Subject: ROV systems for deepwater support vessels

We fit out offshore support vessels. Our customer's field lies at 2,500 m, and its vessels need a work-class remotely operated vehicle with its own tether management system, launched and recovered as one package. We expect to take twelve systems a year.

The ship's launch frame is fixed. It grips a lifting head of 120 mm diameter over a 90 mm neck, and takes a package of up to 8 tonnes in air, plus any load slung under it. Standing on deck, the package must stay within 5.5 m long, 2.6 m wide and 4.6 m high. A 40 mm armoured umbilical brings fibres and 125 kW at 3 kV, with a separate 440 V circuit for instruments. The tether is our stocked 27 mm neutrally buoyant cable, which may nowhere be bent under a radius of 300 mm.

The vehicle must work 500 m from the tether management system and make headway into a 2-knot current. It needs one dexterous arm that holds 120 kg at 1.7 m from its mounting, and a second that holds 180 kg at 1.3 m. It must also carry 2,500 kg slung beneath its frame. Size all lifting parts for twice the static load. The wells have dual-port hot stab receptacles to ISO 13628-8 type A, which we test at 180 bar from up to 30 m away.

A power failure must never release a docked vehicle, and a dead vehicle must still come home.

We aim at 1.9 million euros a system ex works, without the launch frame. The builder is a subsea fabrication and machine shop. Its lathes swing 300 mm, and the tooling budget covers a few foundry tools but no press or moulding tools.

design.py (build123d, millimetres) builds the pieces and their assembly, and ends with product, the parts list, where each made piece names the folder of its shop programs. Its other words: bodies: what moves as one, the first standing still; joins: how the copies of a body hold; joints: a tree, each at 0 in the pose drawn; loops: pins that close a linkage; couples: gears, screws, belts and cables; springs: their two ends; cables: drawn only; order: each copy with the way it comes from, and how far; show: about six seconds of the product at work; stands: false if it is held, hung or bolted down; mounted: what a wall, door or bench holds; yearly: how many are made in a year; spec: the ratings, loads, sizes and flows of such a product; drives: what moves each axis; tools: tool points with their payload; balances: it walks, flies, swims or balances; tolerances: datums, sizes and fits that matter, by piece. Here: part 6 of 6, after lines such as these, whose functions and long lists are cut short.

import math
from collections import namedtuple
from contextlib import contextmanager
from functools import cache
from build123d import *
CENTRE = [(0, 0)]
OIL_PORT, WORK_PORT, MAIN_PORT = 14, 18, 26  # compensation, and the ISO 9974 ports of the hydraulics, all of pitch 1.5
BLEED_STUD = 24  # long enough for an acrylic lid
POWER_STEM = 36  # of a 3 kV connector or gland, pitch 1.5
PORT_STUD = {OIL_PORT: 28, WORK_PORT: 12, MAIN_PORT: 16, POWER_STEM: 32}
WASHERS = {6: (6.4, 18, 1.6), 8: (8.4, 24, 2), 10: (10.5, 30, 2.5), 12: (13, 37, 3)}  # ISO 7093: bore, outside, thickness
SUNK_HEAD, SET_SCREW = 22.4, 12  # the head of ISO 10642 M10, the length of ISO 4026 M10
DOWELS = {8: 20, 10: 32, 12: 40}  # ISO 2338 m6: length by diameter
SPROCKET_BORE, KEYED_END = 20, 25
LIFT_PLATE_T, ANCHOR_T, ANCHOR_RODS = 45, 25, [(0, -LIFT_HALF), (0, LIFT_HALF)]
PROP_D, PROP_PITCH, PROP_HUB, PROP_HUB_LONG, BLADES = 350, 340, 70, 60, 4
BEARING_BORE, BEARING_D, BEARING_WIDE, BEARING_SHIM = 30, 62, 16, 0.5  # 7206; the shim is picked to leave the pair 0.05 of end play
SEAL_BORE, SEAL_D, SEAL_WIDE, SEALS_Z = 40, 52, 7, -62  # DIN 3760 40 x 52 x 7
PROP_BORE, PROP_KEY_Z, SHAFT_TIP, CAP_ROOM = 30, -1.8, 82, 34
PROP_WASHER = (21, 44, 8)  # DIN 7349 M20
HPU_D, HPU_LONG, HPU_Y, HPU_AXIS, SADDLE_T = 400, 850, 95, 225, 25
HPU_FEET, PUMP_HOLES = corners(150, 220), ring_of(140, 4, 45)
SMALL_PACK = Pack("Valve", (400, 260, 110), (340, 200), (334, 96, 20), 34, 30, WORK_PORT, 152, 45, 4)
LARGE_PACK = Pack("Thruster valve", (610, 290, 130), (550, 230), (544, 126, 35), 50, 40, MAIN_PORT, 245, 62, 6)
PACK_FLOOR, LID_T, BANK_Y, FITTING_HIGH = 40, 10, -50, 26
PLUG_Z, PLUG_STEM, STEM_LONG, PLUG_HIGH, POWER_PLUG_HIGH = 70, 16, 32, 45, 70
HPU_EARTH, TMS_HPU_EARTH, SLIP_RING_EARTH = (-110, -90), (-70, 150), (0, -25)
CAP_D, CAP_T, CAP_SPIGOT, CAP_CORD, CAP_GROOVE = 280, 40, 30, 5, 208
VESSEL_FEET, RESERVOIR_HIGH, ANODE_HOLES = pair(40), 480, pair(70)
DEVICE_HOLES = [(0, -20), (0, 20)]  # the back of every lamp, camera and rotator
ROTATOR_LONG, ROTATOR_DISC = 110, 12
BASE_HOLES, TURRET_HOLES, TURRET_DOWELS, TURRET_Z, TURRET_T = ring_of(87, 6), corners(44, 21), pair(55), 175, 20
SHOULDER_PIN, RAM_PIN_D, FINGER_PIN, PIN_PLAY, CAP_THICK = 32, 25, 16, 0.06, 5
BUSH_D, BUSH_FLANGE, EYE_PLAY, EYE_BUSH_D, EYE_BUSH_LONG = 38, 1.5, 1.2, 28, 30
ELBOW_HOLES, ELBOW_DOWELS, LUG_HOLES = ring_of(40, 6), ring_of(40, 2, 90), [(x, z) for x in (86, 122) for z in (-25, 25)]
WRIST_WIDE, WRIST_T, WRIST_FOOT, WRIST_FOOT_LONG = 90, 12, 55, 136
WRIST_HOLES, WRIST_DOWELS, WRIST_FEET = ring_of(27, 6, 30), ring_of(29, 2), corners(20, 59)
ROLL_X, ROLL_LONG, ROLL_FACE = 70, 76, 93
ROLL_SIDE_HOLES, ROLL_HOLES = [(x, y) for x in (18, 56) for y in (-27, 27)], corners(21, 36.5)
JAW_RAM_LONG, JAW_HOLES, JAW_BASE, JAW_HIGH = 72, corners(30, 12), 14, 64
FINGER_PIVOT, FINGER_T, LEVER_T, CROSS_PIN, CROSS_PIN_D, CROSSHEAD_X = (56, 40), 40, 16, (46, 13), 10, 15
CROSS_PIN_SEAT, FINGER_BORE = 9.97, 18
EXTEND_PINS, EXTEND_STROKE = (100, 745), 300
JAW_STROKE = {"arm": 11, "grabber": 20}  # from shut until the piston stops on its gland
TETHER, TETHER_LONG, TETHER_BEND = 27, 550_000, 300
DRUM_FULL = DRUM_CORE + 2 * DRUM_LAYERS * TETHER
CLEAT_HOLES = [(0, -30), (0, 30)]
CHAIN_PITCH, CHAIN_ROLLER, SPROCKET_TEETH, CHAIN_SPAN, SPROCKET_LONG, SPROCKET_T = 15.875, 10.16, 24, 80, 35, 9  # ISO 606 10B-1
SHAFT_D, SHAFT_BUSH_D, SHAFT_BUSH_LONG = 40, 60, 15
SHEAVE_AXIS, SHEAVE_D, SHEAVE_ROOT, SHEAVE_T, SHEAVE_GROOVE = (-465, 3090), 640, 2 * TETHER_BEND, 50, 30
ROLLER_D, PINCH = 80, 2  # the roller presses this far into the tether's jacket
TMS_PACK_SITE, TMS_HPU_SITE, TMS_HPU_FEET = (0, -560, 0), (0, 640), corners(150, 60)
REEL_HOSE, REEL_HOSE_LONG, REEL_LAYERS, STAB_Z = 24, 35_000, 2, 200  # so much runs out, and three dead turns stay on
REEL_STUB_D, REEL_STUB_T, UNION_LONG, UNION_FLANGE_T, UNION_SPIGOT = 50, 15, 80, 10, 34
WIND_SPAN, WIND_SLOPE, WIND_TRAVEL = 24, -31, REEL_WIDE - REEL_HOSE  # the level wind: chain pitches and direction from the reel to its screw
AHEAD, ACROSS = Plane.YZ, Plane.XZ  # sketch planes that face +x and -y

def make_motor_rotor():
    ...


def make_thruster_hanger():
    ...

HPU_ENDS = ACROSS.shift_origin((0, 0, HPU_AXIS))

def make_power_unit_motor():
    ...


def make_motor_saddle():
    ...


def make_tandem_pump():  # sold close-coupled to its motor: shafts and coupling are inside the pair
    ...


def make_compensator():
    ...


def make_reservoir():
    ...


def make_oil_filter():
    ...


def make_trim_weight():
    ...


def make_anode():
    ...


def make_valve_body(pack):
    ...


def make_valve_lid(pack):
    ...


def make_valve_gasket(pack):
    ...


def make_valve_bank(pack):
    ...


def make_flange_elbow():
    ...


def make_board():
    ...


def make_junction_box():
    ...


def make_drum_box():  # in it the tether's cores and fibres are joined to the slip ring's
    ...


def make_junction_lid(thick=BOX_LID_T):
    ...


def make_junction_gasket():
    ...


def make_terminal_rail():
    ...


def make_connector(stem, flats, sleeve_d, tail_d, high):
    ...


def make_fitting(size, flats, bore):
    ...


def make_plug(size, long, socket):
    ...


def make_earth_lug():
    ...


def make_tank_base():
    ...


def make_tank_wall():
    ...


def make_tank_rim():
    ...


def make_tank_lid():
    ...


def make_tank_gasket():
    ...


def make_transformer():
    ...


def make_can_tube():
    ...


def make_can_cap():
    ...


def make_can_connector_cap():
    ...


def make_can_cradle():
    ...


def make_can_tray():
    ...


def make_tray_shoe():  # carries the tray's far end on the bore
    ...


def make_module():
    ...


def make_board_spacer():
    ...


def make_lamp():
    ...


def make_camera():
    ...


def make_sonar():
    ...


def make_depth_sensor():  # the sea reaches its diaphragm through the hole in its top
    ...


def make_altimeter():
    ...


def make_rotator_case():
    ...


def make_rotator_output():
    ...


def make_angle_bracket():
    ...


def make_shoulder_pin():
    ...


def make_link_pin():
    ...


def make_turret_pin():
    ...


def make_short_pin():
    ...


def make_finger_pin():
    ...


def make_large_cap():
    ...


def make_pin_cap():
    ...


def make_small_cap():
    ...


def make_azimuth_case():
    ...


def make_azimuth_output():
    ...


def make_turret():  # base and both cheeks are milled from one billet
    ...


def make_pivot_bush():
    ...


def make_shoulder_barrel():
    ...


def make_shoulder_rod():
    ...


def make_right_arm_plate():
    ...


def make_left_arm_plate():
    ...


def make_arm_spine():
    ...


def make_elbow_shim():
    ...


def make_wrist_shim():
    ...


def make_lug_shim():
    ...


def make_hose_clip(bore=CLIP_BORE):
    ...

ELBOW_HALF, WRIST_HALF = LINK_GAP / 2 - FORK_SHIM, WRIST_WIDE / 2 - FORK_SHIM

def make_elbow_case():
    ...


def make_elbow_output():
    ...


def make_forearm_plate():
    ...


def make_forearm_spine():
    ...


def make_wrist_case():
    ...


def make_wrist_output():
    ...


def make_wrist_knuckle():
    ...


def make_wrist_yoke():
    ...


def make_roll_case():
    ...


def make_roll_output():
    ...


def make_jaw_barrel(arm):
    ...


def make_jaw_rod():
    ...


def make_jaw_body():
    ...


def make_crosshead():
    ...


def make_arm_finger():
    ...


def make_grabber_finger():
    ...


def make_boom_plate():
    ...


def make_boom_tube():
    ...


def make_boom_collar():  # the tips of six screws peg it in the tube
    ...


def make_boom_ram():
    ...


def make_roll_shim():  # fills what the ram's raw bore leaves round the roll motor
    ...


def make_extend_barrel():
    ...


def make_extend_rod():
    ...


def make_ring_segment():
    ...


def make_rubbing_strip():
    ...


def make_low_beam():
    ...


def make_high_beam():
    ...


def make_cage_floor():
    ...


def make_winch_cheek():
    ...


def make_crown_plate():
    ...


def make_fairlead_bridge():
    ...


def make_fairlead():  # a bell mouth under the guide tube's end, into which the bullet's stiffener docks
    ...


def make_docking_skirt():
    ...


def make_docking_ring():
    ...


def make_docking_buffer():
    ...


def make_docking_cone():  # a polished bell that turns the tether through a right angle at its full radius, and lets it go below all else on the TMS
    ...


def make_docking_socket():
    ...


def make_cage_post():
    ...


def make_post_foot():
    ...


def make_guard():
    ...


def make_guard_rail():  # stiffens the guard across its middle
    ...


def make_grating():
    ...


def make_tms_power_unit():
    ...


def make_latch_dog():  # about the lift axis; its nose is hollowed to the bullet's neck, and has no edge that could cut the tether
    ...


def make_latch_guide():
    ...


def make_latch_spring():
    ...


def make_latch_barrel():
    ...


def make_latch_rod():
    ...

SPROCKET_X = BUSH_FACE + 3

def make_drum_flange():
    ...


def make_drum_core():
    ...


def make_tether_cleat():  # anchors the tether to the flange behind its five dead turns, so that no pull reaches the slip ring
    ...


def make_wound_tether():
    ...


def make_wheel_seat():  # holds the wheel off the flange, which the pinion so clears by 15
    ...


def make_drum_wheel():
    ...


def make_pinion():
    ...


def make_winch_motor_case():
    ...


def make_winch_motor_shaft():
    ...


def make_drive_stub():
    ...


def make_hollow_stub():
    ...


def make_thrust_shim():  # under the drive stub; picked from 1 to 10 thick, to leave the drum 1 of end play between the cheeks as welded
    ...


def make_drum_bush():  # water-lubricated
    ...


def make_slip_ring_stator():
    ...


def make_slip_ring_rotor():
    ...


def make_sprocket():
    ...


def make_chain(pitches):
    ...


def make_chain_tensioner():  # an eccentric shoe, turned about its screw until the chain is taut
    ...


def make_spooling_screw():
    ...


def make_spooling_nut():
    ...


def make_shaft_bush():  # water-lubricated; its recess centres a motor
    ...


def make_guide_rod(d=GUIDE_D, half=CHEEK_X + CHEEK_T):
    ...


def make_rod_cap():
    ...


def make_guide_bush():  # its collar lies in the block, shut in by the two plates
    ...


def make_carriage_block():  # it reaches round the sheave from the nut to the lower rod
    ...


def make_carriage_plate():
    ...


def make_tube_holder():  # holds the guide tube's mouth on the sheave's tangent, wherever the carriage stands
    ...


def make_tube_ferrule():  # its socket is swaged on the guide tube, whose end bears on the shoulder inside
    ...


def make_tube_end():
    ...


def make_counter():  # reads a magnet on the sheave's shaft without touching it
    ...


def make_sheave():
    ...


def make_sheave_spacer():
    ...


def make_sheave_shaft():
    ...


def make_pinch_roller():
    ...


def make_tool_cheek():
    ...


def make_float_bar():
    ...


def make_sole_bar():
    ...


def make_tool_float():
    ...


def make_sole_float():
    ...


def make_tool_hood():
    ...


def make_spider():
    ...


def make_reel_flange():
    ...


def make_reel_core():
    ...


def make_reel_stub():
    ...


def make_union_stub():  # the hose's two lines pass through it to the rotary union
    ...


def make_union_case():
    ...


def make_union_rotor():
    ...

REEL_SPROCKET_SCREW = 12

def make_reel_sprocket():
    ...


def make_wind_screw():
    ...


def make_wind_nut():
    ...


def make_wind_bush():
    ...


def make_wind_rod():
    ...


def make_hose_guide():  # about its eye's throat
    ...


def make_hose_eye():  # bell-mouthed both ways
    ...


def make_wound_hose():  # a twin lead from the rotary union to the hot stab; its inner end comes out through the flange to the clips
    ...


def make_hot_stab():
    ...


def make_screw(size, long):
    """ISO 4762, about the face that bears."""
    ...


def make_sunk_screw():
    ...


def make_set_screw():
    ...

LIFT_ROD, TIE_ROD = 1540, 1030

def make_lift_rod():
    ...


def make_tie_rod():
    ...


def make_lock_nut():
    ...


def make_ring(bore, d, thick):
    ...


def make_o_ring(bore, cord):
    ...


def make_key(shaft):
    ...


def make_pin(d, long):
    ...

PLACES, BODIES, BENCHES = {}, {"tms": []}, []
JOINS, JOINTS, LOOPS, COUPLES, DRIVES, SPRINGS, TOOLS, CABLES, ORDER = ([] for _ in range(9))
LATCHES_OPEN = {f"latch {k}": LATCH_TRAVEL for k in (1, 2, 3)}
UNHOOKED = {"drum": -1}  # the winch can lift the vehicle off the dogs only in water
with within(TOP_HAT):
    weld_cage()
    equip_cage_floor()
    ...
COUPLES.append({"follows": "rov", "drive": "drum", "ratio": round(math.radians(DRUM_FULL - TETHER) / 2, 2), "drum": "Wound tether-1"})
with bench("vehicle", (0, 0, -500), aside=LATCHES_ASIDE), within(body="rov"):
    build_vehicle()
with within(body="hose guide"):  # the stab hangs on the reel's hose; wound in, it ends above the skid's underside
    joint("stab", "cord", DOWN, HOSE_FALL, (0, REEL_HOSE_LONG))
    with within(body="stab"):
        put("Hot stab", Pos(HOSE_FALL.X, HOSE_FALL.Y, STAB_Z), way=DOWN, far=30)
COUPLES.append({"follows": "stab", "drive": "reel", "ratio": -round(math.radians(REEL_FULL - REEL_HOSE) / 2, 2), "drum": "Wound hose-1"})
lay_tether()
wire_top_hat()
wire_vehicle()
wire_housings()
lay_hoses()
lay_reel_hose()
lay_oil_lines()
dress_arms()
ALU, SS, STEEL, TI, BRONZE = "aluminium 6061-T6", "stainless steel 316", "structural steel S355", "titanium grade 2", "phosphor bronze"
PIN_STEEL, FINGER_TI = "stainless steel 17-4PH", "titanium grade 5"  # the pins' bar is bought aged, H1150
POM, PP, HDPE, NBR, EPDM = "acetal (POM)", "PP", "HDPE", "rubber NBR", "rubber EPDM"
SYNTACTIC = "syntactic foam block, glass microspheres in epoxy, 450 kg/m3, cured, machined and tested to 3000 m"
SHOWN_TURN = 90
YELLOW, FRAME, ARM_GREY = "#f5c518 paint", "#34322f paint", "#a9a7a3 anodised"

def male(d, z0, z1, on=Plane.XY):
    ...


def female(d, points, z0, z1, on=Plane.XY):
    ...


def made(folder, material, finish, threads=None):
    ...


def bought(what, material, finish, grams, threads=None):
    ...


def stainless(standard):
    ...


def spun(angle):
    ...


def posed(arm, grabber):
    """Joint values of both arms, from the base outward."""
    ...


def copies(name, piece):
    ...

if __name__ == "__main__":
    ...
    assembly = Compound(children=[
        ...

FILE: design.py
        *copies("Motor rotor", make_motor_rotor()),  # Motor rotor
        *copies("Thruster hanger", make_thruster_hanger()),  # Thruster hanger
        *copies("Power unit motor", make_power_unit_motor()),  # Power unit motor
        *copies("Motor saddle", make_motor_saddle()),  # Motor saddle
        *copies("Tandem pump", make_tandem_pump()),  # Tandem pump
        *copies("Compensator", make_compensator()),  # Compensator
        *copies("Reservoir", make_reservoir()),  # Reservoir
        *copies("Oil filter", make_oil_filter()),  # Oil filter
        *copies("Trim weight", make_trim_weight()),  # Trim weight
        *copies("Anode", make_anode()),  # Anode
        *copies("Valve body", make_valve_body(SMALL_PACK)),  # Valve body
        *copies("Thruster valve body", make_valve_body(LARGE_PACK)),  # Thruster valve body
        *copies("Valve lid", make_valve_lid(SMALL_PACK)),  # Valve lid
        *copies("Thruster valve lid", make_valve_lid(LARGE_PACK)),  # Thruster valve lid
        *copies("Valve gasket", make_valve_gasket(SMALL_PACK)),  # Valve gasket
        *copies("Thruster valve gasket", make_valve_gasket(LARGE_PACK)),  # Thruster valve gasket
        *copies("Valve bank", make_valve_bank(SMALL_PACK)),  # Valve bank
        *copies("Thruster valve bank", make_valve_bank(LARGE_PACK)),  # Thruster valve bank
        *copies("Valve driver board", make_board()),  # Valve driver board
        *copies("Controller board", make_board()),  # Controller board
        *copies("Junction box", make_junction_box()),  # Junction box
        *copies("Junction lid", make_junction_lid()),  # Junction lid
        *copies("Drum box", make_drum_box()),  # Drum box
        *copies("Drum box lid", make_junction_lid(LID_T)),  # Drum box lid
        *copies("Junction gasket", make_junction_gasket()),  # Junction gasket
        *copies("Terminal rail", make_terminal_rail()),  # Terminal rail
        *copies("Bulkhead connector", make_connector(PLUG_STEM, 24, 28, 18, PLUG_HIGH)),  # Bulkhead connector
        *copies("Optical connector", make_connector(PLUG_STEM, 24, 24, 14, PLUG_HIGH)),  # Optical connector
        *copies("Power connector", make_connector(POWER_STEM, 46, 56, 34, POWER_PLUG_HIGH)),  # Power connector
        *copies("Cable gland", make_connector(POWER_STEM, 46, 48, 36, POWER_PLUG_HIGH)),  # Cable gland
        *copies("Oil fitting", make_fitting(OIL_PORT, 19, 5)),  # Oil fitting
        *copies("Port adaptor", make_fitting(WORK_PORT, 24, 11)),  # Port adaptor
        *copies("Main adaptor", make_fitting(MAIN_PORT, 32, 18)),  # Main adaptor
        *copies("Flange elbow", make_flange_elbow()),  # Flange elbow
        *copies("Port plug", make_plug(WORK_PORT, PORT_STUD[WORK_PORT], 8)),  # Port plug
        *copies("Bleed plug", make_plug(OIL_PORT, BLEED_STUD, 6)),  # Bleed plug
        *copies("Earth lug", make_earth_lug()),  # Earth lug
        *copies("Tank base", make_tank_base()),  # Tank base
        *copies("Tank wall", make_tank_wall()),  # Tank wall
        *copies("Tank rim", make_tank_rim()),  # Tank rim
        *copies("Tank lid", make_tank_lid()),  # Tank lid
        *copies("Tank gasket", make_tank_gasket()),  # Tank gasket
        *copies("Transformer", make_transformer()),  # Transformer
        *copies("Can tube", make_can_tube()),  # Can tube
        *copies("Can cap", make_can_cap()),  # Can cap
        *copies("Can connector cap", make_can_connector_cap()),  # Can connector cap
        *copies("Can cradle", make_can_cradle()),  # Can cradle
        *copies("Can tray", make_can_tray()),  # Can tray
        *copies("Tray shoe", make_tray_shoe()),  # Tray shoe
        *copies("Power supply", make_module()),  # Power supply
        *copies("TMS power supply", make_module()),  # TMS power supply
        *copies("Fibre multiplexer", make_module()),  # Fibre multiplexer
        *copies("Gyro compass", make_module()),  # Gyro compass
        *copies("Board spacer", make_board_spacer()),  # Board spacer
        *copies("Lamp", make_lamp()),  # Lamp
        *copies("Work lamp", make_lamp()),  # Work lamp
        *copies("Camera", make_camera()),  # Camera
        *copies("Sonar", make_sonar()),  # Sonar
        *copies("Depth sensor", make_depth_sensor()),  # Depth sensor
        *copies("Altimeter", make_altimeter()),  # Altimeter
        *copies("Rotator case", make_rotator_case()),  # Rotator case
        *copies("Rotator output", make_rotator_output()),  # Rotator output
        *copies("Angle bracket", make_angle_bracket()),  # Angle bracket
        *copies("Shoulder pin", make_shoulder_pin()),  # Shoulder pin
        *copies("Link pin", make_link_pin()),  # Link pin
        *copies("Turret pin", make_turret_pin()),  # Turret pin
        *copies("Short pin", make_short_pin()),  # Short pin
        *copies("Finger pin", make_finger_pin()),  # Finger pin
        *copies("Large cap", make_large_cap()),  # Large cap
        *copies("Pin cap", make_pin_cap()),  # Pin cap
        *copies("Small cap", make_small_cap()),  # Small cap
        *copies("Azimuth case", make_azimuth_case()),  # Azimuth case
        *copies("Azimuth output", make_azimuth_output()),  # Azimuth output
        *copies("Turret", make_turret()),  # Turret
        *copies("Pivot bush", make_pivot_bush()),  # Pivot bush
        *copies("Shoulder barrel", make_shoulder_barrel()),  # Shoulder barrel
        *copies("Shoulder rod", make_shoulder_rod()),  # Shoulder rod
        *copies("Right arm plate", make_right_arm_plate()),  # Right arm plate
        *copies("Left arm plate", make_left_arm_plate()),  # Left arm plate
        *copies("Arm spine", make_arm_spine()),  # Arm spine
        *copies("Elbow case", make_elbow_case()),  # Elbow case
        *copies("Elbow output", make_elbow_output()),  # Elbow output
        *copies("Elbow shim", make_elbow_shim()),  # Elbow shim
        *copies("Lug shim", make_lug_shim()),  # Lug shim
        *copies("Wrist shim", make_wrist_shim()),  # Wrist shim
        *copies("Hose clip", make_hose_clip()),  # Hose clip
        *copies("Forearm plate", make_forearm_plate()),  # Forearm plate
        *copies("Forearm spine", make_forearm_spine()),  # Forearm spine
        *copies("Wrist case", make_wrist_case()),  # Wrist case
        *copies("Wrist output", make_wrist_output()),  # Wrist output
        *copies("Wrist knuckle", make_wrist_knuckle()),  # Wrist knuckle
        *copies("Wrist yoke", make_wrist_yoke()),  # Wrist yoke
        *copies("Roll case", make_roll_case()),  # Roll case
        *copies("Roll output", make_roll_output()),  # Roll output
        *copies("Jaw barrel", make_jaw_barrel("arm")),  # Jaw barrel
        *copies("Jaw rod", make_jaw_rod()),  # Jaw rod
        *copies("Grabber jaw barrel", make_jaw_barrel("grabber")),  # Grabber jaw barrel
        *copies("Grabber jaw rod", make_jaw_rod()),  # Grabber jaw rod
        *copies("Jaw body", make_jaw_body()),  # Jaw body
        *copies("Crosshead", make_crosshead()),  # Crosshead
        *copies("Arm finger", make_arm_finger()),  # Arm finger
        *copies("Grabber finger", make_grabber_finger()),  # Grabber finger
        *copies("Boom plate", make_boom_plate()),  # Boom plate
        *copies("Boom tube", make_boom_tube()),  # Boom tube
        *copies("Boom collar", make_boom_collar()),  # Boom collar
        *copies("Boom ram", make_boom_ram()),  # Boom ram
        *copies("Roll shim", make_roll_shim()),  # Roll shim
        *copies("Extend barrel", make_extend_barrel()),  # Extend barrel
        *copies("Extend rod", make_extend_rod()),  # Extend rod
        *copies("Ring segment", make_ring_segment()),  # Ring segment
        *copies("Rubbing strip", make_rubbing_strip()),  # Rubbing strip
        *copies("Low beam", make_low_beam()),  # Low beam
        *copies("High beam", make_high_beam()),  # High beam
        *copies("Cage floor", make_cage_floor()),  # Cage floor
        *copies("Winch cheek", make_winch_cheek()),  # Winch cheek
        *copies("Crown plate", make_crown_plate()),  # Crown plate
        *copies("Fairlead bridge", make_fairlead_bridge()),  # Fairlead bridge
        *copies("Fairlead", make_fairlead()),  # Fairlead
        *copies("Docking skirt", make_docking_skirt()),  # Docking skirt
        *copies("Docking ring", make_docking_ring()),  # Docking ring
        *copies("Docking buffer", make_docking_buffer()),  # Docking buffer
        *copies("Docking cone", make_docking_cone()),  # Docking cone
        *copies("Docking socket", make_docking_socket()),  # Docking socket
        *copies("Cage post", make_cage_post()),  # Cage post
        *copies("Post foot", make_post_foot()),  # Post foot
        *copies("Guard", make_guard()),  # Guard
        *copies("Guard rail", make_guard_rail()),  # Guard rail
        *copies("Grating", make_grating()),  # Grating
        *copies("TMS power unit", make_tms_power_unit()),  # TMS power unit
        *copies("Latch dog", make_latch_dog()),  # Latch dog
        *copies("Latch guide", make_latch_guide()),  # Latch guide
        *copies("Latch spring", make_latch_spring()),  # Latch spring
        *copies("Latch barrel", make_latch_barrel()),  # Latch barrel
        *copies("Latch rod", make_latch_rod()),  # Latch rod
        *copies("Drum flange", make_drum_flange()),  # Drum flange
        *copies("Drum core", make_drum_core()),  # Drum core
        *copies("Wound tether", make_wound_tether()),  # Wound tether
        *copies("Tether cleat", make_tether_cleat()),  # Tether cleat
        *copies("Wheel seat", make_wheel_seat()),  # Wheel seat
        *copies("Drum wheel", make_drum_wheel()),  # Drum wheel
        *copies("Pinion", make_pinion()),  # Pinion
        *copies("Winch motor case", make_winch_motor_case()),  # Winch motor case
        *copies("Winch motor shaft", make_winch_motor_shaft()),  # Winch motor shaft
        *copies("Drive stub", make_drive_stub()),  # Drive stub
        *copies("Hollow stub", make_hollow_stub()),  # Hollow stub
        *copies("Thrust shim", make_thrust_shim()),  # Thrust shim
        *copies("Drum bush", make_drum_bush()),  # Drum bush
        *copies("Slip ring stator", make_slip_ring_stator()),  # Slip ring stator
        *copies("Slip ring rotor", make_slip_ring_rotor()),  # Slip ring rotor
        *copies("Sprocket", make_sprocket()),  # Sprocket
        *copies("Chain", make_chain(CHAIN_SPAN)),  # Chain
        *copies("Chain tensioner", make_chain_tensioner()),  # Chain tensioner
        *copies("Spooling screw", make_spooling_screw()),  # Spooling screw
        *copies("Spooling nut", make_spooling_nut()),  # Spooling nut
        *copies("Shaft bush", make_shaft_bush()),  # Shaft bush
        *copies("Guide rod", make_guide_rod()),  # Guide rod
        *copies("Guide bush", make_guide_bush()),  # Guide bush
        *copies("Rod cap", make_rod_cap()),  # Rod cap
        *copies("Carriage block", make_carriage_block()),  # Carriage block
        *copies("Carriage plate", make_carriage_plate()),  # Carriage plate
        *copies("Sheave", make_sheave()),  # Sheave
        *copies("Sheave spacer", make_sheave_spacer()),  # Sheave spacer
        *copies("Sheave shaft", make_sheave_shaft()),  # Sheave shaft
        *copies("Pinch roller", make_pinch_roller()),  # Pinch roller
        *copies("Tube holder", make_tube_holder()),  # Tube holder
        *copies("Tube ferrule", make_tube_ferrule()),  # Tube ferrule
        *copies("Guide tube end", make_tube_end()),  # Guide tube end
        *copies("Tether counter", make_counter()),  # Tether counter
        *copies("Tool cheek", make_tool_cheek()),  # Tool cheek
        *copies("Float bar", make_float_bar()),  # Float bar
        *copies("Sole bar", make_sole_bar()),  # Sole bar
        *copies("Tool float", make_tool_float()),  # Tool float
        *copies("Sole float", make_sole_float()),  # Sole float
        *copies("Tool hood", make_tool_hood()),  # Tool hood
        *copies("Spider", make_spider()),  # Spider
        *copies("Reel flange", make_reel_flange()),  # Reel flange
        *copies("Reel core", make_reel_core()),  # Reel core
        *copies("Reel stub", make_reel_stub()),  # Reel stub
        *copies("Union stub", make_union_stub()),  # Union stub
        *copies("Union case", make_union_case()),  # Union case
        *copies("Union rotor", make_union_rotor()),  # Union rotor
        *copies("Reel sprocket", make_reel_sprocket()),  # Reel sprocket
        *copies("Reel chain", make_chain(WIND_SPAN)),  # Reel chain
        *copies("Wind screw", make_wind_screw()),  # Wind screw
        *copies("Wind nut", make_wind_nut()),  # Wind nut
        *copies("Wind bush", make_wind_bush()),  # Wind bush
        *copies("Wind rod", make_wind_rod()),  # Wind rod
        *copies("Hose guide", make_hose_guide()),  # Hose guide
        *copies("Hose eye", make_hose_eye()),  # Hose eye
        *copies("Wound hose", make_wound_hose()),  # Wound hose
        *copies("Reel clip", make_hose_clip(REEL_HOSE - 1)),  # Reel clip
        *copies("Hot stab", make_hot_stab()),  # Hot stab
        *copies("Sunk screw", make_sunk_screw()),  # Sunk screw
        *copies("Set screw", make_set_screw()),  # Set screw
        *copies("Lift rod", make_lift_rod()),  # Lift rod
        *copies("Tie rod", make_tie_rod()),  # Tie rod
        *copies("Lock nut", make_lock_nut()),  # Lock nut
        *copies("Washer", make_ring(21, 37, 3)),  # Washer
        *copies("Washer M16", make_ring(17, 30, 3)),  # Washer M16
        *copies("Thick washer", make_ring(*PROP_WASHER)),  # Thick washer
        *copies("Large washer M6", make_ring(*WASHERS[6])),  # Large washer M6
        *copies("Large washer M8", make_ring(*WASHERS[8])),  # Large washer M8
        *copies("Large washer M10", make_ring(*WASHERS[10])),  # Large washer M10
        *copies("Large washer M12", make_ring(*WASHERS[12])),  # Large washer M12
        *copies("Eye bush", make_ring(RAM_PIN_D + 0.02, EYE_BUSH_D + 0.05, EYE_BUSH_LONG)),  # Eye bush
        *copies("Finger bush", make_ring(FINGER_PIN + 0.02, FINGER_BORE + 0.05, FINGER_T)),  # Finger bush
        *copies("Bearing inner ring", make_ring(BEARING_BORE, 44, BEARING_WIDE)),  # Bearing inner ring
        *copies("Bearing outer ring", make_ring(44.1, BEARING_D, BEARING_WIDE)),  # Bearing outer ring
        *copies("Bearing shim", make_ring(50, BEARING_D - 0.1, BEARING_SHIM)),  # Bearing shim
        *copies("Oil seal", make_ring(SEAL_BORE, SEAL_D + 0.25, SEAL_WIDE)),  # Oil seal
        *copies("Sea seal", make_ring(SEAL_BORE, SEAL_D + 0.25, SEAL_WIDE)),  # Sea seal
        *copies("Motor O-ring", make_o_ring(57, 3)),  # Motor O-ring
        *copies("Can O-ring", make_o_ring(CAP_GROOVE, CAP_CORD)),  # Can O-ring
        *copies("Sprocket key", make_key(SPROCKET_BORE)),  # Sprocket key
        *copies("Key", make_key(KEYED_END)),  # Key
        *copies("Propeller key", make_key(PROP_BORE)),  # Propeller key
        *copies("Sheave key", make_key(SHAFT_D)),  # Sheave key
        *copies("Cross pin", make_pin(CROSS_PIN_D, 36)),  # Cross pin
        *copies("Dowel 8", make_pin(8, DOWELS[8])),  # Dowel 8
        *copies("Dowel 10", make_pin(10, DOWELS[10])),  # Dowel 10
        *copies("Dowel 12", make_pin(12, DOWELS[12])),  # Dowel 12
        *copies("Screw M4x10", make_screw(4, 10)),  # Screw M4x10
        *copies("Screw M4x16", make_screw(4, 16)),  # Screw M4x16
        *copies("Screw M6x8", make_screw(6, 8)),  # Screw M6x8
        *copies("Screw M6x12", make_screw(6, 12)),  # Screw M6x12
        *copies("Screw M6x16", make_screw(6, 16)),  # Screw M6x16
        *copies("Screw M6x20", make_screw(6, 20)),  # Screw M6x20
        *copies("Screw M6x25", make_screw(6, 25)),  # Screw M6x25
        *copies("Screw M6x30", make_screw(6, 30)),  # Screw M6x30
        *copies("Screw M6x40", make_screw(6, 40)),  # Screw M6x40
        *copies("Screw M6x90", make_screw(6, 90)),  # Screw M6x90
        *copies("Screw M8x12", make_screw(8, 12)),  # Screw M8x12
        *copies("Screw M8x16", make_screw(8, 16)),  # Screw M8x16
        *copies("Screw M8x20", make_screw(8, 20)),  # Screw M8x20
        *copies("Screw M8x25", make_screw(8, 25)),  # Screw M8x25
        *copies("Screw M8x30", make_screw(8, 30)),  # Screw M8x30
        *copies("Screw M8x35", make_screw(8, 35)),  # Screw M8x35
        *copies("Screw M8x45", make_screw(8, 45)),  # Screw M8x45
        *copies("Screw M8x55", make_screw(8, 55)),  # Screw M8x55
        *copies("Screw M8x60", make_screw(8, 60)),  # Screw M8x60
        *copies("Screw M8x65", make_screw(8, 65)),  # Screw M8x65
        *copies("Screw M8x80", make_screw(8, 80)),  # Screw M8x80
        *copies("Screw M8x90", make_screw(8, 90)),  # Screw M8x90
        *copies("Screw M8x100", make_screw(8, 100)),  # Screw M8x100
        *copies("Screw M10x20", make_screw(10, 20)),  # Screw M10x20
        *copies("Screw M10x25", make_screw(10, 25)),  # Screw M10x25
        *copies("Screw M10x30", make_screw(10, 30)),  # Screw M10x30
        *copies("Screw M10x35", make_screw(10, 35)),  # Screw M10x35
        *copies("Screw M10x40", make_screw(10, 40)),  # Screw M10x40
        *copies("Screw M10x45", make_screw(10, 45)),  # Screw M10x45
        *copies("Screw M10x55", make_screw(10, 55)),  # Screw M10x55
        *copies("Screw M10x65", make_screw(10, 65)),  # Screw M10x65
        *copies("Screw M10x80", make_screw(10, 80)),  # Screw M10x80
        *copies("Screw M10x120", make_screw(10, 120)),  # Screw M10x120
        *copies("Screw M10x140", make_screw(10, 140)),  # Screw M10x140
        *copies("Screw M12x30", make_screw(12, 30)),  # Screw M12x30
        *copies("Screw M12x35", make_screw(12, 35)),  # Screw M12x35
        *copies("Screw M12x40", make_screw(12, 40)),  # Screw M12x40
        *copies("Screw M12x45", make_screw(12, 45)),  # Screw M12x45
        *copies("Screw M12x50", make_screw(12, 50)),  # Screw M12x50
        *copies("Screw M12x60", make_screw(12, 60)),  # Screw M12x60
        *copies("Screw M12x65", make_screw(12, 65)),  # Screw M12x65
        *copies("Screw M12x70", make_screw(12, 70)),  # Screw M12x70
        *copies("Screw M12x80", make_screw(12, 80)),  # Screw M12x80
        *copies("Screw M12x90", make_screw(12, 90)),  # Screw M12x90
        *copies("Screw M16x40", make_screw(16, 40)),  # Screw M16x40
        *copies("Screw M16x70", make_screw(16, 70)),  # Screw M16x70
        *copies("Screw M20x50", make_screw(20, 50)),  # Screw M20x50
    ])

product = {
    "name": "Work-class ROV with top-hat tether management system",
    "yearly": 12,
    "pieces": {
        "Bottom rail": made("bottom_rail", ALU, FRAME),
        "Rail cap": made("rail_cap", ALU, FRAME),
        "Floor beam": made("floor_beam", ALU, FRAME),
        "Frame post": made("frame_post", ALU, FRAME),
        "Lift column": made("lift_column", ALU, FRAME),
        "Top beam": made("top_beam", ALU, FRAME),
        "Spine": made("spine", ALU, FRAME),
        "Outrigger": made("outrigger", ALU, FRAME),
        "Middle rail": made("middle_rail", ALU, FRAME),
        "Fender": made("fender", PP, "#d6cdb8 plastic"),
        "Skid fender": made("skid_fender", PP, "#d6cdb8 plastic"),
        "Deck": made("deck", ALU, FRAME),
        "Thruster shelf": made("thruster_shelf", ALU, FRAME),
        "Porch": made("porch", ALU, FRAME),
        "Porch bumper": made("porch_bumper", "aluminium 5052-H32", "#d6cdb8 paint"),
        "Tool rail": made("tool_rail", ALU, "#b9ae9a paint"),
        "Vessel shelf": made("vessel_shelf", ALU, FRAME),
        "Bow rib": made("bow_rib", ALU, "#3a3a3c paint"),
        "Bow cheek": made("bow_rib", ALU, "#8d8884 paint"),
        "Light bar tube": made("light_bar_tube", ALU, "black paint"),
        "Lamp rail": made("lamp_rail", ALU, "black paint"),
        "Camera shelf": made("camera_shelf", ALU, "black paint"),
        "Sonar shelf": made("sonar_shelf", ALU, "black paint"),
        "Device plate": made("device_plate", ALU, "black anodised"),
        "Float skin": bought("two-part polyurethane elastomer resin, sprayed 6 thick on the foam and cured cold", "polyurethane", "#f5c518 plastic", 62000),
        "Bow core": bought(SYNTACTIC + ", bow", "epoxy resin", "#f0a80c paint", 537000),
        "Float core": bought(SYNTACTIC + ", middle", "epoxy resin", "#f0a80c paint", 435000),
        "Stern core": bought(SYNTACTIC + ", stern", "epoxy resin", "#f0a80c paint", 490000),
        "Float sleeve": made("float_sleeve", ALU, "aluminium"),
        "Lift sleeve": made("lift_sleeve", ALU, "aluminium"),
        "Top plate": made("top_plate", ALU, "black paint"),
        "Well wall": made("well_wall", "aluminium 5052-H32", "black paint"),
        "Well floor": made("well_floor", ALU, "black paint"),
        "Hanger beam": made("hanger_beam", ALU, "black paint"),
        "Docking pin": made("docking_pin", SS, "stainless steel"),
        "Lift plate": made("lift_plate", SS, "stainless steel"),
        "Rod anchor": made("rod_anchor", PIN_STEEL, "stainless steel", female(20, ANCHOR_RODS, 0, ANCHOR_T)),
        "Lift bullet": made("lift_bullet", SS, "#6b625a steel"),
        "Docking bullet": made("docking_bullet", SS, "#6b625a steel"),
        "Bullet collar": made("bullet_collar", SS, "#6b625a steel"),
        "Armour termination": bought("socketing resin, poured round the umbilical's spread armour wires", "epoxy resin", "#b8a878 plastic", 1100),
        "Tether termination": bought("socketing resin, poured round the tether's spread aramid braid", "epoxy resin", "#b8a878 plastic", 1000),
        "Armour stiffener": bought("bend stiffener of cast polyurethane, bore 40, 150 long", "polyurethane", "black rubber", 190),
        "Tether stiffener": bought("bend stiffener of cast polyurethane, bore 27, 150 long", "polyurethane", "black rubber", 260),
        "Bullet foot": made("bullet_foot", SS, "#6b625a steel"),
        "Thruster nozzle": made("thruster_nozzle", "aluminium A356", "#1d2a38 paint"),
        "Bearing housing": made("bearing_housing", ALU, "black anodised"),
        "Propeller shaft": made("propeller_shaft", SS, "stainless steel", [male(20, PROP_HUB_LONG / 2 + 3, SHAFT_TIP)]),
        "Bearing spacer": made("bearing_spacer", SS, "stainless steel"),
        "Seal sleeve": made("seal_sleeve", SS, "chrome"),
        "Propeller": made("propeller", "aluminium A356", "grey paint"),
        "Propeller cap": made("propeller_cap", ALU, "black anodised", female(20, CENTRE, CAP_ROOM, CAP_ROOM + 24)),
        "Motor case": bought("axial piston motor 45 cc/rev, 207 bar, 148 N m, 1400 rpm, ports G1/2, drain G1/4", "steel", "#2b2d30 paint", 9200),
        "Motor rotor": bought("axial piston motor 45 cc/rev, 207 bar, 148 N m, 1400 rpm, ports G1/2, drain G1/4", "steel", "steel", 1000),
        "Thruster hanger": made("thruster_hanger", SS, "stainless steel"),
        "Power unit motor": bought("oil-filled subsea induction motor, four-pole, 3 kV, 110 kW, 1750 rpm", "aluminium and steel", "#30343a paint", 430000, female(16, HPU_FEET, 0, 35) + female(12, PUMP_HOLES, HPU_LONG / 2 - 30, HPU_LONG / 2, HPU_ENDS) + female(8, [HPU_EARTH], -HPU_LONG / 2, 15 - HPU_LONG / 2, HPU_ENDS)),
        "Motor saddle": made("motor_saddle", POM, "white plastic"),
        "Tandem pump": bought("tandem axial piston pump, 165 + 45 cc/rev, 207 bar, pressure compensated, with a summing power limiter set to 95 kW", "cast iron", "#30343a paint", 115000),
        "Compensator": bought("spring-loaded oil compensator, 2.5 l, 0.7 bar, acetal body, nitrile diaphragm", "acetal", "#2f86c4 plastic", 6500, female(10, VESSEL_FEET, 0, 28)),
        "Reservoir": bought("compensated oil reservoir, 13 l, 0.7 bar, with level sensor", "aluminium", "black anodised", 30000, female(10, VESSEL_FEET, 0, 28)),
        "Oil filter": bought("pressure filter, 10 micron, 250 bar, 300 l/min", "stainless steel", "stainless steel", 11000, female(10, VESSEL_FEET, 0, 28)),
        "Trim weight": bought("lead trim weight 280 x 90 x 90, 25 kg, with two cast-in M10 sockets", "lead", "dark grey paint", 25000, female(10, VESSEL_FEET, 0, 28)),
        "Anode": bought("zinc anode 200 x 60 x 30, bolt-on", "zinc", "zinc", 2400),
        "Valve body": made("valve_body", ALU, "black anodised"),
        "Valve lid": made("valve_lid", ALU, "black anodised"),
        "Valve gasket": made("valve_gasket", NBR, "black rubber"),
        "Valve bank": bought("eight-station proportional valve bank with port O-rings and relief valve, 207 bar, spools sized to each function from 1 to 20 l/min, coils 24 V 0.3 A", "steel", "steel", 7500),
        "Thruster valve body": made("thruster_valve_body", ALU, "black anodised"),
        "Thruster valve lid": made("thruster_valve_lid", ALU, "black anodised"),
        "Thruster valve gasket": made("thruster_valve_gasket", NBR, "black rubber"),
        "Thruster valve bank": bought("eight-station servo valve bank with port O-rings and relief valve, 207 bar, 75 l/min a station, pilot coils 24 V 0.3 A", "steel", "steel", 26000),
        "Valve driver board": made("valve_driver_board", "FR4", "green plastic"),
        "Controller board": made("controller_board", "FR4", "green plastic"),
        "Junction box": made("junction_box", POM, "white plastic"),
        "Junction lid": made("junction_lid", "acrylic", "clear"),
        "Drum box": made("drum_box", POM, "white plastic"),
        "Drum box lid": made("drum_box_lid", ALU, "black anodised"),
        "Junction gasket": made("junction_gasket", NBR, "black rubber"),
        "Terminal rail": bought("high-voltage terminal strip, 12 poles, 3.3 kV 40 A, with fibre splice tray", "melamine", "#c9792a plastic", 380),
        "Bulkhead connector": bought("wet-mate bulkhead connector with keyed plug, locking sleeve and face O-ring, 600 V, M16 stem, 300 bar", "brass and neoprene", "black rubber", 130, [male(PLUG_STEM, 0, -STEM_LONG)]),
        "Optical connector": bought("fibre-optic bulkhead connector with keyed plug and face O-ring, four single-mode ways, M16 stem, 300 bar open face", "titanium", "titanium", 110, [male(PLUG_STEM, 0, -STEM_LONG)]),
        "Power connector": bought("high-voltage bulkhead connector with keyed plug, 3.3 kV 40 A, three poles and earth, M36 stem, 300 bar", "stainless steel and neoprene", "black rubber", 950, [male(POWER_STEM, 0, -STEM_LONG)]),
        "Cable gland": bought("cable gland for oil-filled boxes, with face O-ring, jacket clamp and seal inserts for 20 to 27 mm, M36 stem", "stainless steel", "stainless steel", 650, [male(POWER_STEM, 0, -STEM_LONG)]),
        "Oil fitting": bought("hose nipple M14 x 1.5 with long stud, DN6, set in thread sealant", "stainless steel", "stainless steel", 68, [male(OIL_PORT, 0, -PORT_STUD[OIL_PORT])]),
        "Port adaptor": bought("stud adaptor M18 x 1.5 ISO 9974 to 37 degree flare, DN12, 315 bar", "stainless steel", "stainless steel", 62, [male(WORK_PORT, 0, -PORT_STUD[WORK_PORT])]),
        "Main adaptor": bought("stud adaptor M26 x 1.5 ISO 9974 to 37 degree flare, DN19, 250 bar", "stainless steel", "stainless steel", 110, [male(MAIN_PORT, 0, -PORT_STUD[MAIN_PORT])]),
        "Flange elbow": bought("flange elbow ISO 6162-1 DN38 with face O-ring and hose tail, 207 bar", "stainless steel", "stainless steel", 2900),
        "Port plug": bought("screw plug DIN908 M18x1.5 with face seal, stainless, hexagon socket 8", "stainless steel", "stainless steel", 32, [male(WORK_PORT, 0, -PORT_STUD[WORK_PORT])]),
        "Bleed plug": bought("screw plug M14 x 1.5 with long stud and face seal, hexagon socket 6", "stainless steel", "stainless steel", 36, [male(OIL_PORT, 0, -BLEED_STUD)]),
        "Earth lug": bought("crimp ring terminal M8, bare, 6 mm2", "copper", "tin", 3),
        "Tank base": made("tank_base", ALU, "grey paint"),
        "Tank wall": made("tank_wall", ALU, "grey paint"),
        "Tank rim": made("tank_rim", ALU, "grey paint"),
        "Tank lid": made("tank_lid", ALU, "grey paint"),
        "Tank gasket": made("tank_gasket", NBR, "black rubber"),
        "Transformer": bought("oil-immersed instrument transformer, 3 kV to 120 V, 5 kVA, with primary fuses and earthed screen", "steel and copper", "copper", 62000),
        "Can tube": made("can_tube", TI, "titanium"),
        "Can cap": made("can_cap", TI, "titanium"),
        "Can connector cap": made("can_connector_cap", TI, "titanium"),
        "Can cradle": made("can_cradle", POM, "white plastic"),
        "Can tray": made("can_tray", "aluminium 5052-H32", "aluminium"),
        "Tray shoe": made("tray_shoe", POM, "white plastic"),
        "Power supply": bought("enclosed power supply with fan and input fuse, 120 V AC to 24 V DC, 40 A", "aluminium", "aluminium", 1300),
        "TMS power supply": bought("enclosed power supply with input fuse, 440 V AC to 24 V DC, 10 A", "aluminium", "aluminium", 1000),
        "Fibre multiplexer": bought("fibre multiplexer, 8 video, 4 RS232, 6 RS485, 24 V 20 W", "aluminium", "blue anodised", 700),
        "Gyro compass": bought("gyro compass with pitch and roll, RS232, 24 V 12 W", "aluminium", "gold anodised", 1200),
        "Board spacer": bought("spacer sleeve 4.3 x 8 x 8", "nylon", "white plastic", 0.3),
        "Lamp": bought("subsea LED lamp, 24 V 60 W, 300 bar", "aluminium", "#d8641a anodised", 1300, female(6, DEVICE_HOLES, 0, 16)),
        "Work lamp": bought("subsea LED lamp, 24 V 30 W, 300 bar", "aluminium", "black anodised", 1300, female(6, DEVICE_HOLES, 0, 16)),
        "Camera": bought("subsea colour zoom camera, 24 V 8 W, 300 bar", "titanium", "stainless steel", 2400, female(6, DEVICE_HOLES, 0, 16)),
        "Sonar": bought("scanning sonar head, 675 kHz, 24 V 10 W, 300 bar", "aluminium", "#c8501e plastic", 1200, female(6, DEVICE_HOLES, 0, 16)),
        "Depth sensor": bought("subsea depth sensor, 350 bar, RS485, 24 V 1 W", "titanium", "stainless steel", 700, female(6, DEVICE_HOLES, 0, 16)),
        "Altimeter": bought("subsea altimeter, 500 kHz, RS485, 24 V 2 W, 300 bar", "titanium", "black anodised", 800, female(6, DEVICE_HOLES, 0, 16)),
        "Rotator case": bought("oil-filled rotator: servo motor with worm gear and encoder, 24 V 1.5 A, 14 N m", "aluminium", "black anodised", 1900, female(6, DEVICE_HOLES, 0, 16)),
        "Rotator output": bought("oil-filled rotator: servo motor with worm gear and encoder, 24 V 1.5 A, 14 N m", "stainless steel", "stainless steel", 600, female(6, DEVICE_HOLES, ROTATOR_LONG + ROTATOR_DISC, ROTATOR_LONG)),
        "Angle bracket": made("angle_bracket", SS, "stainless steel"),
        "Shoulder pin": made("shoulder_pin", SS, "stainless steel"),
        "Link pin": made("link_pin", PIN_STEEL, "stainless steel"),
        "Turret pin": made("turret_pin", PIN_STEEL, "stainless steel"),
        "Short pin": made("short_pin", SS, "stainless steel"),
        "Finger pin": made("finger_pin", SS, "stainless steel"),
        "Large cap": made("large_cap", SS, "stainless steel"),
        "Pin cap": made("pin_cap", SS, "stainless steel"),
        "Small cap": made("small_cap", SS, "stainless steel"),
        "Azimuth case": bought("hydraulic vane actuator, flange mount, 1200 N m, 270 degrees, with bearings, Hall angle sensor 0.5 to 4.5 V and load-holding valve", "titanium", ARM_GREY, 11500),
        "Azimuth output": bought("hydraulic vane actuator, flange mount, 1200 N m, 270 degrees, with bearings, Hall angle sensor 0.5 to 4.5 V and load-holding valve", "titanium", "stainless steel", 3000, female(16, TURRET_HOLES, TURRET_Z, TURRET_Z - 22)),
        "Turret": made("turret", ALU, ARM_GREY),
        "Pivot bush": bought("flanged composite bush 32 x 38 x 20, flange 52", "fibre composite", "#8a6a3a plastic", 16),
        "Shoulder barrel": bought("hydraulic cylinder 50/30 x 225, cross tubes bored 28 for bushes, 207 bar, with check valve and position transducer 0.5 to 4.5 V", "stainless steel", "#55575a paint", 3900),
        "Shoulder rod": bought("hydraulic cylinder 50/30 x 225, cross tubes bored 28 for bushes, 207 bar, with check valve and position transducer 0.5 to 4.5 V", "stainless steel", "chrome", 3300),
        "Right arm plate": made("right_arm_plate", ALU, ARM_GREY),
        "Left arm plate": made("left_arm_plate", ALU, ARM_GREY),
        "Arm spine": made("arm_spine", ALU, ARM_GREY),
        "Elbow case": bought("hydraulic vane actuator, lug mount, 1400 N m, 270 degrees, with bearings, Hall angle sensor 0.5 to 4.5 V and load-holding valve", "titanium", ARM_GREY, 7600, female(10, LUG_HOLES, WRIST_HALF, 21, ACROSS) + female(10, LUG_HOLES, -WRIST_HALF, -21, ACROSS)),
        "Elbow output": bought("hydraulic vane actuator, lug mount, 1400 N m, 270 degrees, with bearings, Hall angle sensor 0.5 to 4.5 V and load-holding valve", "titanium", "stainless steel", 2100, female(10, ELBOW_HOLES, ELBOW_HALF, 44, ACROSS) + female(10, ELBOW_HOLES, -ELBOW_HALF, -44, ACROSS)),
        "Elbow shim": made("elbow_shim", SS, "stainless steel"),
        "Lug shim": made("lug_shim", SS, "stainless steel"),
        "Wrist shim": made("wrist_shim", SS, "stainless steel"),
        "Hose clip": bought("rubber-lined P-clip 25 mm, 16 wide, for an M6 screw", "stainless steel", "stainless steel", 16),
        "Forearm plate": made("forearm_plate", ALU, ARM_GREY),
        "Forearm spine": made("forearm_spine", ALU, ARM_GREY),
        "Wrist case": bought("hydraulic vane actuator, foot mount, 740 N m, 180 degrees, with bearings, Hall angle sensor 0.5 to 4.5 V and load-holding valve", "titanium", ARM_GREY, 2500),
        "Wrist output": bought("hydraulic vane actuator, foot mount, 740 N m, 180 degrees, with bearings, Hall angle sensor 0.5 to 4.5 V and load-holding valve", "titanium", "stainless steel", 800, female(8, WRIST_HOLES, WRIST_HALF, 31, ACROSS) + female(8, WRIST_HOLES, -WRIST_HALF, -31, ACROSS)),
        "Wrist knuckle": made("wrist_knuckle", ALU, ARM_GREY),
        "Wrist yoke": made("wrist_yoke", ALU, ARM_GREY),
        "Roll case": bought("gerotor motor 80 cc/rev with bearings, rotary union and Hall angle sensor 0.5 to 4.5 V, 170 N m, 35 rpm", "stainless steel", ARM_GREY, 3600, female(8, ROLL_SIDE_HOLES, WRIST_WIDE / 2, 27) + female(8, ROLL_SIDE_HOLES, -WRIST_WIDE / 2, -27)),
        "Roll output": bought("gerotor motor 80 cc/rev with bearings, rotary union and Hall angle sensor 0.5 to 4.5 V, 170 N m, 35 rpm", "stainless steel", "stainless steel", 1450, female(8, ROLL_HOLES, ROLL_FACE, ROLL_LONG + 1, AHEAD)),

        "Jaw barrel": bought("flanged hydraulic cylinder 40/20 x 13, 207 bar, with stop tube and check valve", "stainless steel", ARM_GREY, 1700, female(8, JAW_HOLES, JAW_RAM_LONG, JAW_RAM_LONG - 14, AHEAD)),
        "Jaw rod": bought("flanged hydraulic cylinder 40/20 x 13, 207 bar, with stop tube and check valve", "stainless steel", "chrome", 290, [male(12, JAW_RAM_LONG + CROSSHEAD_X, JAW_RAM_LONG + CROSSHEAD_X + 11.5, AHEAD)]),
        "Grabber jaw barrel": bought("flanged hydraulic cylinder 40/20 x 22, 207 bar, with stop tube and check valve", "stainless steel", ARM_GREY, 1700, female(8, JAW_HOLES, JAW_RAM_LONG, JAW_RAM_LONG - 14, AHEAD)),
        "Grabber jaw rod": bought("flanged hydraulic cylinder 40/20 x 22, 207 bar, with stop tube and check valve", "stainless steel", "chrome", 290, [male(12, JAW_RAM_LONG + CROSSHEAD_X, JAW_RAM_LONG + CROSSHEAD_X + 11.5, AHEAD)]),
        "Jaw body": made("jaw_body", ALU, ARM_GREY),
        "Crosshead": made("crosshead", SS, "stainless steel"),
        "Arm finger": made("arm_finger", FINGER_TI, "titanium"),
        "Grabber finger": made("grabber_finger", FINGER_TI, "titanium"),
        "Boom plate": made("boom_plate", ALU, "black anodised"),
        "Boom tube": made("boom_tube", ALU, "black anodised"),
        "Boom collar": made("boom_collar", POM, "white plastic"),
        "Boom ram": made("boom_ram", SS, "stainless steel"),
        "Roll shim": made("roll_shim", SS, "stainless steel"),
        "Extend barrel": bought("hydraulic cylinder 40/25 x 310, cross tubes for 25 mm pins, ports at the rear, 207 bar, with check valve and position transducer 0.5 to 4.5 V", "stainless steel", "#55575a paint", 3400),
        "Extend rod": bought("hydraulic cylinder 40/25 x 310, cross tubes for 25 mm pins, ports at the rear, 207 bar, with check valve and position transducer 0.5 to 4.5 V", "stainless steel", "chrome", 3000),
        "Ring segment": made("ring_segment", STEEL, YELLOW),
        "Rubbing strip": made("rubbing_strip", EPDM, "black rubber"),
        "Low beam": made("low_beam", STEEL, YELLOW),
        "High beam": made("high_beam", STEEL, YELLOW),
        "Cage floor": made("cage_floor", STEEL, YELLOW),
        "Winch cheek": made("winch_cheek", STEEL, YELLOW),
        "Crown plate": made("crown_plate", STEEL, YELLOW),
        "Fairlead bridge": made("fairlead_bridge", STEEL, YELLOW),
        "Fairlead": made("fairlead", POM, "white plastic"),
        "Docking skirt": made("docking_skirt", STEEL, "black paint"),
        "Docking ring": made("docking_ring", STEEL, "black paint"),
        "Docking buffer": made("docking_buffer", EPDM, "black rubber"),
        "Docking cone": made("docking_cone", SS, "stainless steel"),
        "Docking socket": made("docking_socket", POM, "white plastic"),
        "Cage post": made("cage_post", STEEL, YELLOW),
        "Post foot": made("post_foot", STEEL, YELLOW),
        "Guard": made("guard", SS, "#8f877b steel"),
        "Guard rail": made("guard_rail", SS, "stainless steel"),
        "Grating": made("grating", STEEL, "#b98a1c paint"),
        "TMS power unit": bought("oil-filled subsea motor and gear pump, 3 kV, 8.5 kW, 207 bar", "aluminium and steel", "#30343a paint", 85000, female(10, TMS_HPU_FEET, 0, 28) + female(8, [TMS_HPU_EARTH], -260, -245, AHEAD)),
        "Latch dog": made("latch_dog", SS, "stainless steel"),
        "Latch guide": made("latch_guide", BRONZE, "bronze"),
        "Latch spring": made("latch_spring", "stainless steel 304", "stainless steel"),
        "Latch barrel": bought("single-acting hydraulic cylinder 25/20 x 25, pulling, cap end open to the sea, flanged rod end, foot mount, 207 bar, with position switch", "stainless steel", "stainless steel", 1900),
        "Latch rod": bought("single-acting hydraulic cylinder 25/20 x 25, pulling, cap end open to the sea, flanged rod end, foot mount, 207 bar, with position switch", "stainless steel", "chrome", 320),
        "Drum flange": made("drum_flange", ALU, "aluminium"),
        "Drum core": made("drum_core", "aluminium 5052-H32", "aluminium"),
        "Wound tether": bought("neutrally buoyant tether cable 27 mm x 550 m, three pump and two instrument cores of 3 kV, earth and single-mode fibres", "polyurethane", "#e8c21a plastic", 325000),
        "Tether cleat": bought("two-part cable cleat for 27 mm, with ribbed liner, 20 kN", "aluminium", "aluminium", 1100, female(10, CLEAT_HOLES, 0, 28)),
        "Wheel seat": made("wheel_seat", ALU, "aluminium"),
        "Drum wheel": made("drum_wheel", SS, "stainless steel"),
        "Pinion": made("pinion", BRONZE, "bronze"),
        "Winch motor case": bought("orbit motor 160 cc/rev with spring brake, counterbalance valve and multi-turn Hall encoder, shaft 50, 450 N m", "cast iron", "#2b2d30 paint", 24000),
        "Winch motor shaft": bought("orbit motor 160 cc/rev with spring brake, counterbalance valve and multi-turn Hall encoder, shaft 50, 450 N m", "steel", "steel", 3500),
        "Drive stub": made("drive_stub", SS, "stainless steel"),
        "Hollow stub": made("hollow_stub", SS, "stainless steel"),
        "Thrust shim": made("thrust_shim", SS, "stainless steel"),
        "Drum bush": made("drum_bush", POM, "white plastic"),
        "Slip ring stator": bought("oil-filled slip ring with fibre rotary joint, six ways of 3.3 kV 30 A, leads in oil-filled hoses", "stainless steel", "#27408b paint", 14000, female(8, [SLIP_RING_EARTH], 185, 170)),
        "Slip ring rotor": bought("oil-filled slip ring with fibre rotary joint, six ways of 3.3 kV 30 A, leads in oil-filled hoses", "stainless steel", "stainless steel", 3000),
        "Sprocket": bought("stainless sprocket 10B-1, 24 teeth, bore 20 with keyway", "stainless steel", "stainless steel", 1050),
        "Chain": bought("stainless roller chain 10B-1, simplex, 184 pitches", "stainless steel", "steel", 2700),
        "Chain tensioner": made("chain_tensioner", POM, "white plastic"),
        "Spooling screw": bought("self-reversing lead screw 50 x 27 with follower nut, 624 stroke", "stainless steel", "stainless steel", 14500, female(8, CENTRE, SPROCKET_X + SPROCKET_LONG, SPROCKET_X + SPROCKET_LONG - 24)),
        "Spooling nut": bought("self-reversing lead screw 50 x 27 with follower nut, 624 stroke", "bronze", "bronze", 2000),
        "Shaft bush": made("shaft_bush", BRONZE, "bronze"),
        "Guide rod": made("guide_rod", SS, "stainless steel"),
        "Guide bush": made("guide_bush", POM, "white plastic"),
        "Rod cap": made("rod_cap", SS, "stainless steel"),
        "Carriage block": made("carriage_block", ALU, "black anodised"),
        "Carriage plate": made("carriage_plate", ALU, YELLOW),
        "Sheave": made("sheave", ALU, "#2c8a4a anodised"),
        "Sheave spacer": made("sheave_spacer", POM, "white plastic"),
        "Sheave shaft": made("sheave_shaft", SS, "stainless steel"),
        "Pinch roller": made("pinch_roller", POM, "#2c8a4a plastic"),
        "Tube holder": made("tube_holder", ALU, "black anodised"),
        "Tube ferrule": made("tube_ferrule", SS, "stainless steel"),
        "Guide tube end": bought("end of the guide tube: PTFE-lined push-pull conduit 46 x 34 of stainless strip and wire, whose turns close up at R300, 15 kN end load; one length of 1.12 m has both ends", "stainless steel", "black rubber", 130),
        "Tether counter": bought("potted magnetic shaft encoder with its magnet, quadrature, 5 V, 300 bar", "acetal", "black plastic", 620),
        "Tool cheek": made("tool_cheek", HDPE, "#e9df2a plastic"),
        "Float bar": made("float_bar", ALU, "black anodised"),
        "Sole bar": made("sole_bar", ALU, "black anodised"),
        "Tool float": bought(SYNTACTIC + ", 840 x 320 x 115", "epoxy resin", "#f2b616 paint", 13400),
        "Sole float": bought(SYNTACTIC + ", 620 x 530 x 115", "epoxy resin", "black paint", 16400),
        "Tool hood": bought(SYNTACTIC + ", 620 x 440 x 100", "epoxy resin", "#f2b616 paint", 11800),
        "Spider": made("spider", ALU, "black anodised"),
        "Reel flange": made("reel_flange", ALU, "black anodised"),
        "Reel core": made("reel_core", ALU, "black anodised"),
        "Reel stub": made("reel_stub", SS, "stainless steel"),
        "Union stub": made("union_stub", SS, "stainless steel"),
        "Union case": bought("two-passage hydraulic rotary union, flange mount, 250 bar, ports G1/4", "stainless steel", "stainless steel", 2200),
        "Union rotor": bought("two-passage hydraulic rotary union, flange mount, 250 bar, ports G1/4", "stainless steel", "stainless steel", 750),
        "Reel sprocket": bought("stainless sprocket 10B-1, 24 teeth, bore 50, tapped for a set screw", "stainless steel", "stainless steel", 1100, female(10, [(0, REEL_SPROCKET_SCREW)], REEL_STUB_D / 2 + SET_SCREW, REEL_STUB_D / 2, AHEAD)),
        "Reel chain": bought("stainless roller chain 10B-1, simplex, 72 pitches", "stainless steel", "steel", 1060),
        "Wind screw": bought("self-reversing lead screw 30 x 24 with follower nut, 576 stroke", "stainless steel", "stainless steel", 4300),
        "Wind nut": bought("self-reversing lead screw 30 x 24 with follower nut, 576 stroke", "bronze", "bronze", 520),
        "Wind bush": bought("flanged composite bush 20 x 24 x 30, flange 34", "fibre composite", "#8a6a3a plastic", 10),
        "Wind rod": made("wind_rod", SS, "stainless steel"),
        "Hose guide": made("hose_guide", POM, "black plastic"),
        "Hose eye": made("hose_eye", POM, "black plastic"),
        "Wound hose": bought("tool umbilical cable 24 mm x 39 m, with two hydraulic lines, 207 bar", "rubber", "black rubber", 24500),
        "Reel clip": bought("rubber-lined P-clip 23 mm, 16 wide, for an M6 screw", "stainless steel", "stainless steel", 16),
        "Hot stab": bought("dual-port hot stab, ISO 13628-8 type A, 207 bar", "stainless steel", "#dcd6c8 paint", 2600),
        "Sunk screw": stainless("ISO10642 M10x30"),
        "Set screw": stainless(f"ISO4026 M10x{SET_SCREW}"),
        "Lift rod": stainless(f"ROD M20x{LIFT_ROD}"),
        "Tie rod": stainless(f"ROD M20x{TIE_ROD}"),
        "Lock nut": stainless("ISO7040 M20"),
        "Washer": stainless("ISO7089 M20"),
        "Washer M16": stainless("ISO7089 M16"),
        "Thick washer": bought("thick washer DIN7349 M20, 21 x 44 x 8", "stainless steel", "stainless steel", 74),
        "Large washer M6": bought("large washer ISO7093 M6", "stainless steel", "stainless steel", 2.8),
        "Large washer M8": bought("large washer ISO7093 M8", "stainless steel", "stainless steel", 6.3),
        "Large washer M10": bought("large washer ISO7093 M10", "stainless steel", "stainless steel", 12),
        "Large washer M12": bought("large washer ISO7093 M12", "stainless steel", "stainless steel", 22),
        "Eye bush": bought("wrapped composite bush 25 x 28 x 30", "fibre composite", "#8a6a3a plastic", 7),
        "Finger bush": bought("wrapped composite bush 16 x 18 x 40", "fibre composite", "#8a6a3a plastic", 4),
        "Bearing inner ring": bought("angular contact ball bearing 7206 B, 30 x 62 x 16", "steel", "steel", 85),
        "Bearing outer ring": bought("angular contact ball bearing 7206 B, 30 x 62 x 16", "steel", "steel", 115),
        "Bearing shim": bought("shim ring 50 x 62 x 0.5, steel, DIN 988", "steel", "steel", 4),
        "Oil seal": bought("oil seal 40 x 52 x 7, nitrile lip with garter spring, 0.25 oversize outside", "rubber NBR", "black rubber", 18),
        "Sea seal": bought("rotary shaft seal 40 x 52 x 7, PTFE-faced lip, 10 bar", "rubber FKM", "white plastic", 20),
        "Motor O-ring": {"bought": "ORING 57x3"},
        "Can O-ring": {"bought": f"ORING {CAP_GROOVE}x{CAP_CORD}"},
        "Sprocket key": bought("parallel key DIN6885 A 6 x 6 x 28, stainless", "stainless steel", "stainless steel", 7.5),
        "Key": bought("parallel key DIN6885 A 8 x 7 x 50, stainless", "stainless steel", "stainless steel", 21),
        "Propeller key": bought("parallel key DIN6885 A 8 x 7 x 56, stainless", "stainless steel", "stainless steel", 24),
        "Sheave key": bought("parallel key DIN6885 A 12 x 8 x 50, stainless", "stainless steel", "stainless steel", 36),
        "Cross pin": bought("hardened dowel pin 10 m6 x 36, stainless, ISO 8734", "stainless steel", "stainless steel", 22),
        **{f"Dowel {d}": stainless(f"ISO2338 {d}x{long}") for d, long in DOWELS.items()},
        **{name: stainless("ISO4762 " + name.split()[1]) for name in PLACES if name.startswith("Screw M")},
    },
    "bodies": BODIES,
    "joins": JOINS,
    "joints": JOINTS,
    "loops": LOOPS,
    "couples": COUPLES,
    "springs": SPRINGS,
    "drives": DRIVES,
    "tools": TOOLS,
    # Each pair of dowel holes is reamed through both pieces once they are screwed together; for this the arms' bought actuators come with pilot holes.
    "tolerances": {"together": [["Drum wheel", "Wheel seat"]]},
    # Rails. The ship feeds four circuits down the umbilical, each on its own cores and terminals, with its own breaker, contactor and insulation monitor:
    #   vehicle's pump, 3 kV three-phase, 26 A, and vehicle's instruments, 3 kV single-phase, 2 A: TMS junction box, slip ring, drum box, tether and the vehicle's
    #   junction box, then to the pump motor and to the transformer; TMS pump, 3 kV three-phase, 2 A: TMS junction box to the TMS power unit;
    #   TMS instruments, 440 V single-phase, 1 A: TMS junction box to the TMS can. So the instruments run with the pumps off, and the TMS can wind in a dead vehicle.
    #   The stop button opens both pumps' contactors, which cuts every hydraulic drive. Earth runs in umbilical and tether to the junction boxes, from them to studs
    #   on cage and frame, and on to slip ring, both power units, tank and both cans.
    # 120 V, 40 A: transformer to the vehicle's power supply. 24 V, 40 A: that supply to controller board, multiplexer and gyro compass.
    # Vehicle's controller board: dimmers for four bar lamps (10 A) and three work lamps (4 A); fused 24 V and RS485 to three valve driver boards (2.4 A each),
    #   both rotators (3 A, drivers and encoders inside), cameras, sonar, depth sensor and altimeter (2 A).
    # 24 V, 10 A: the TMS can's supply to its multiplexer and controller board. That board gives fused 24 V and RS485 to the TMS driver board (2.4 A), and feeds camera, depth sensor and two lamps (3 A).
    # Data: in each can a multiplexer takes the controller's uplink, the video and the instruments' links, and sends them up its fibres, through an optical connector in its cap and one in the junction box.
    # Each driver board has a fuse at its inlet and switches sixteen coils of 0.3 A, eight at a time. Its second connector gives 5 V to, and reads, eight sensor lines:
    #   the arms' Hall sensors and ram transducers, whose leads run in the hose sleeves; in the TMS the winch encoder, the tether counter and three latch switches.
    #   The reservoirs' level sensors go to the TMS's pack and to the thrusters' pack.
    # Oil at 207 bar: pack 1 drum (its brake lifts with the oil), sheave and three latches; pack 2 grabber, reel and hot stab; pack 3 eight thrusters; pack 4 the arm.
    #   The main pump gives 290 l/min, the full 63 l/min to any four thrusters; the pilot's controller shares it out when more run. Every motor has a case drain.
    # While the vehicle is out, the rams hold the dogs back behind the bell's throat; the winch runs only when the three latch switches say so, or for the last metre.
    # Compensators hold the oil in housings, packs and boxes 0.7 bar above the sea; that oil carries their heat to the walls.
    "cables": CABLES,
    "order": ORDER,
    "show": [
        {"move": UNHOOKED, "seconds": 0.3},
        {"move": LATCHES_OPEN, "seconds": 0.4},
        {"move": {"drum": SHOWN_TURN, "sheave": round(SHOWN_TURN * (DRUM_FULL - TETHER) / (SHEAVE_ROOT + TETHER)), "pinch roller": -round(SHOWN_TURN * (DRUM_FULL - TETHER) / ROLLER_D), **spun(720)}, "seconds": 1.5},
        {"move": {**posed((0, -32, 115, 20, -35, 0, 0), (65, 0, 0, 0, 0)), "camera pan": 40, "camera tilt": 30, "reel": -90, **spun(1440)}, "seconds": 1.5},
        {"move": {**posed((-30, -32, 140, -30, -35, 0, JAW_STROKE["arm"]), (80, -15, EXTEND_STROKE, 0, JAW_STROKE["grabber"])), "camera pan": -40, "reel": -180, **spun(2160)}, "seconds": 1.5},
        {"move": {**posed((-30, -32, 140, -30, -35, 180, 0), (80, -15, EXTEND_STROKE, 90, 0)), "reel": -270, **spun(2640)}, "seconds": 1},
    ],
    "stands": False,
    "mounted": TOP_BULLET,
    "balances": True,
    "spec": {
        "grams": 6_500_000,
        "volts": 3000,
        "watts": 125_000,
        "loads": [*[{"on": f"Rod anchor-{k}", "newtons": 2500 * 9.81 / 2, "way": [0, 0, -1]} for k in (1, 2)],  # the through-frame lift
                  *[{"on": tool["on"], "newtons": tool["payload_kg"] * 9.81, "way": [0, 0, -1], "at": tool["at"]} for tool in TOOLS]],
    },
}
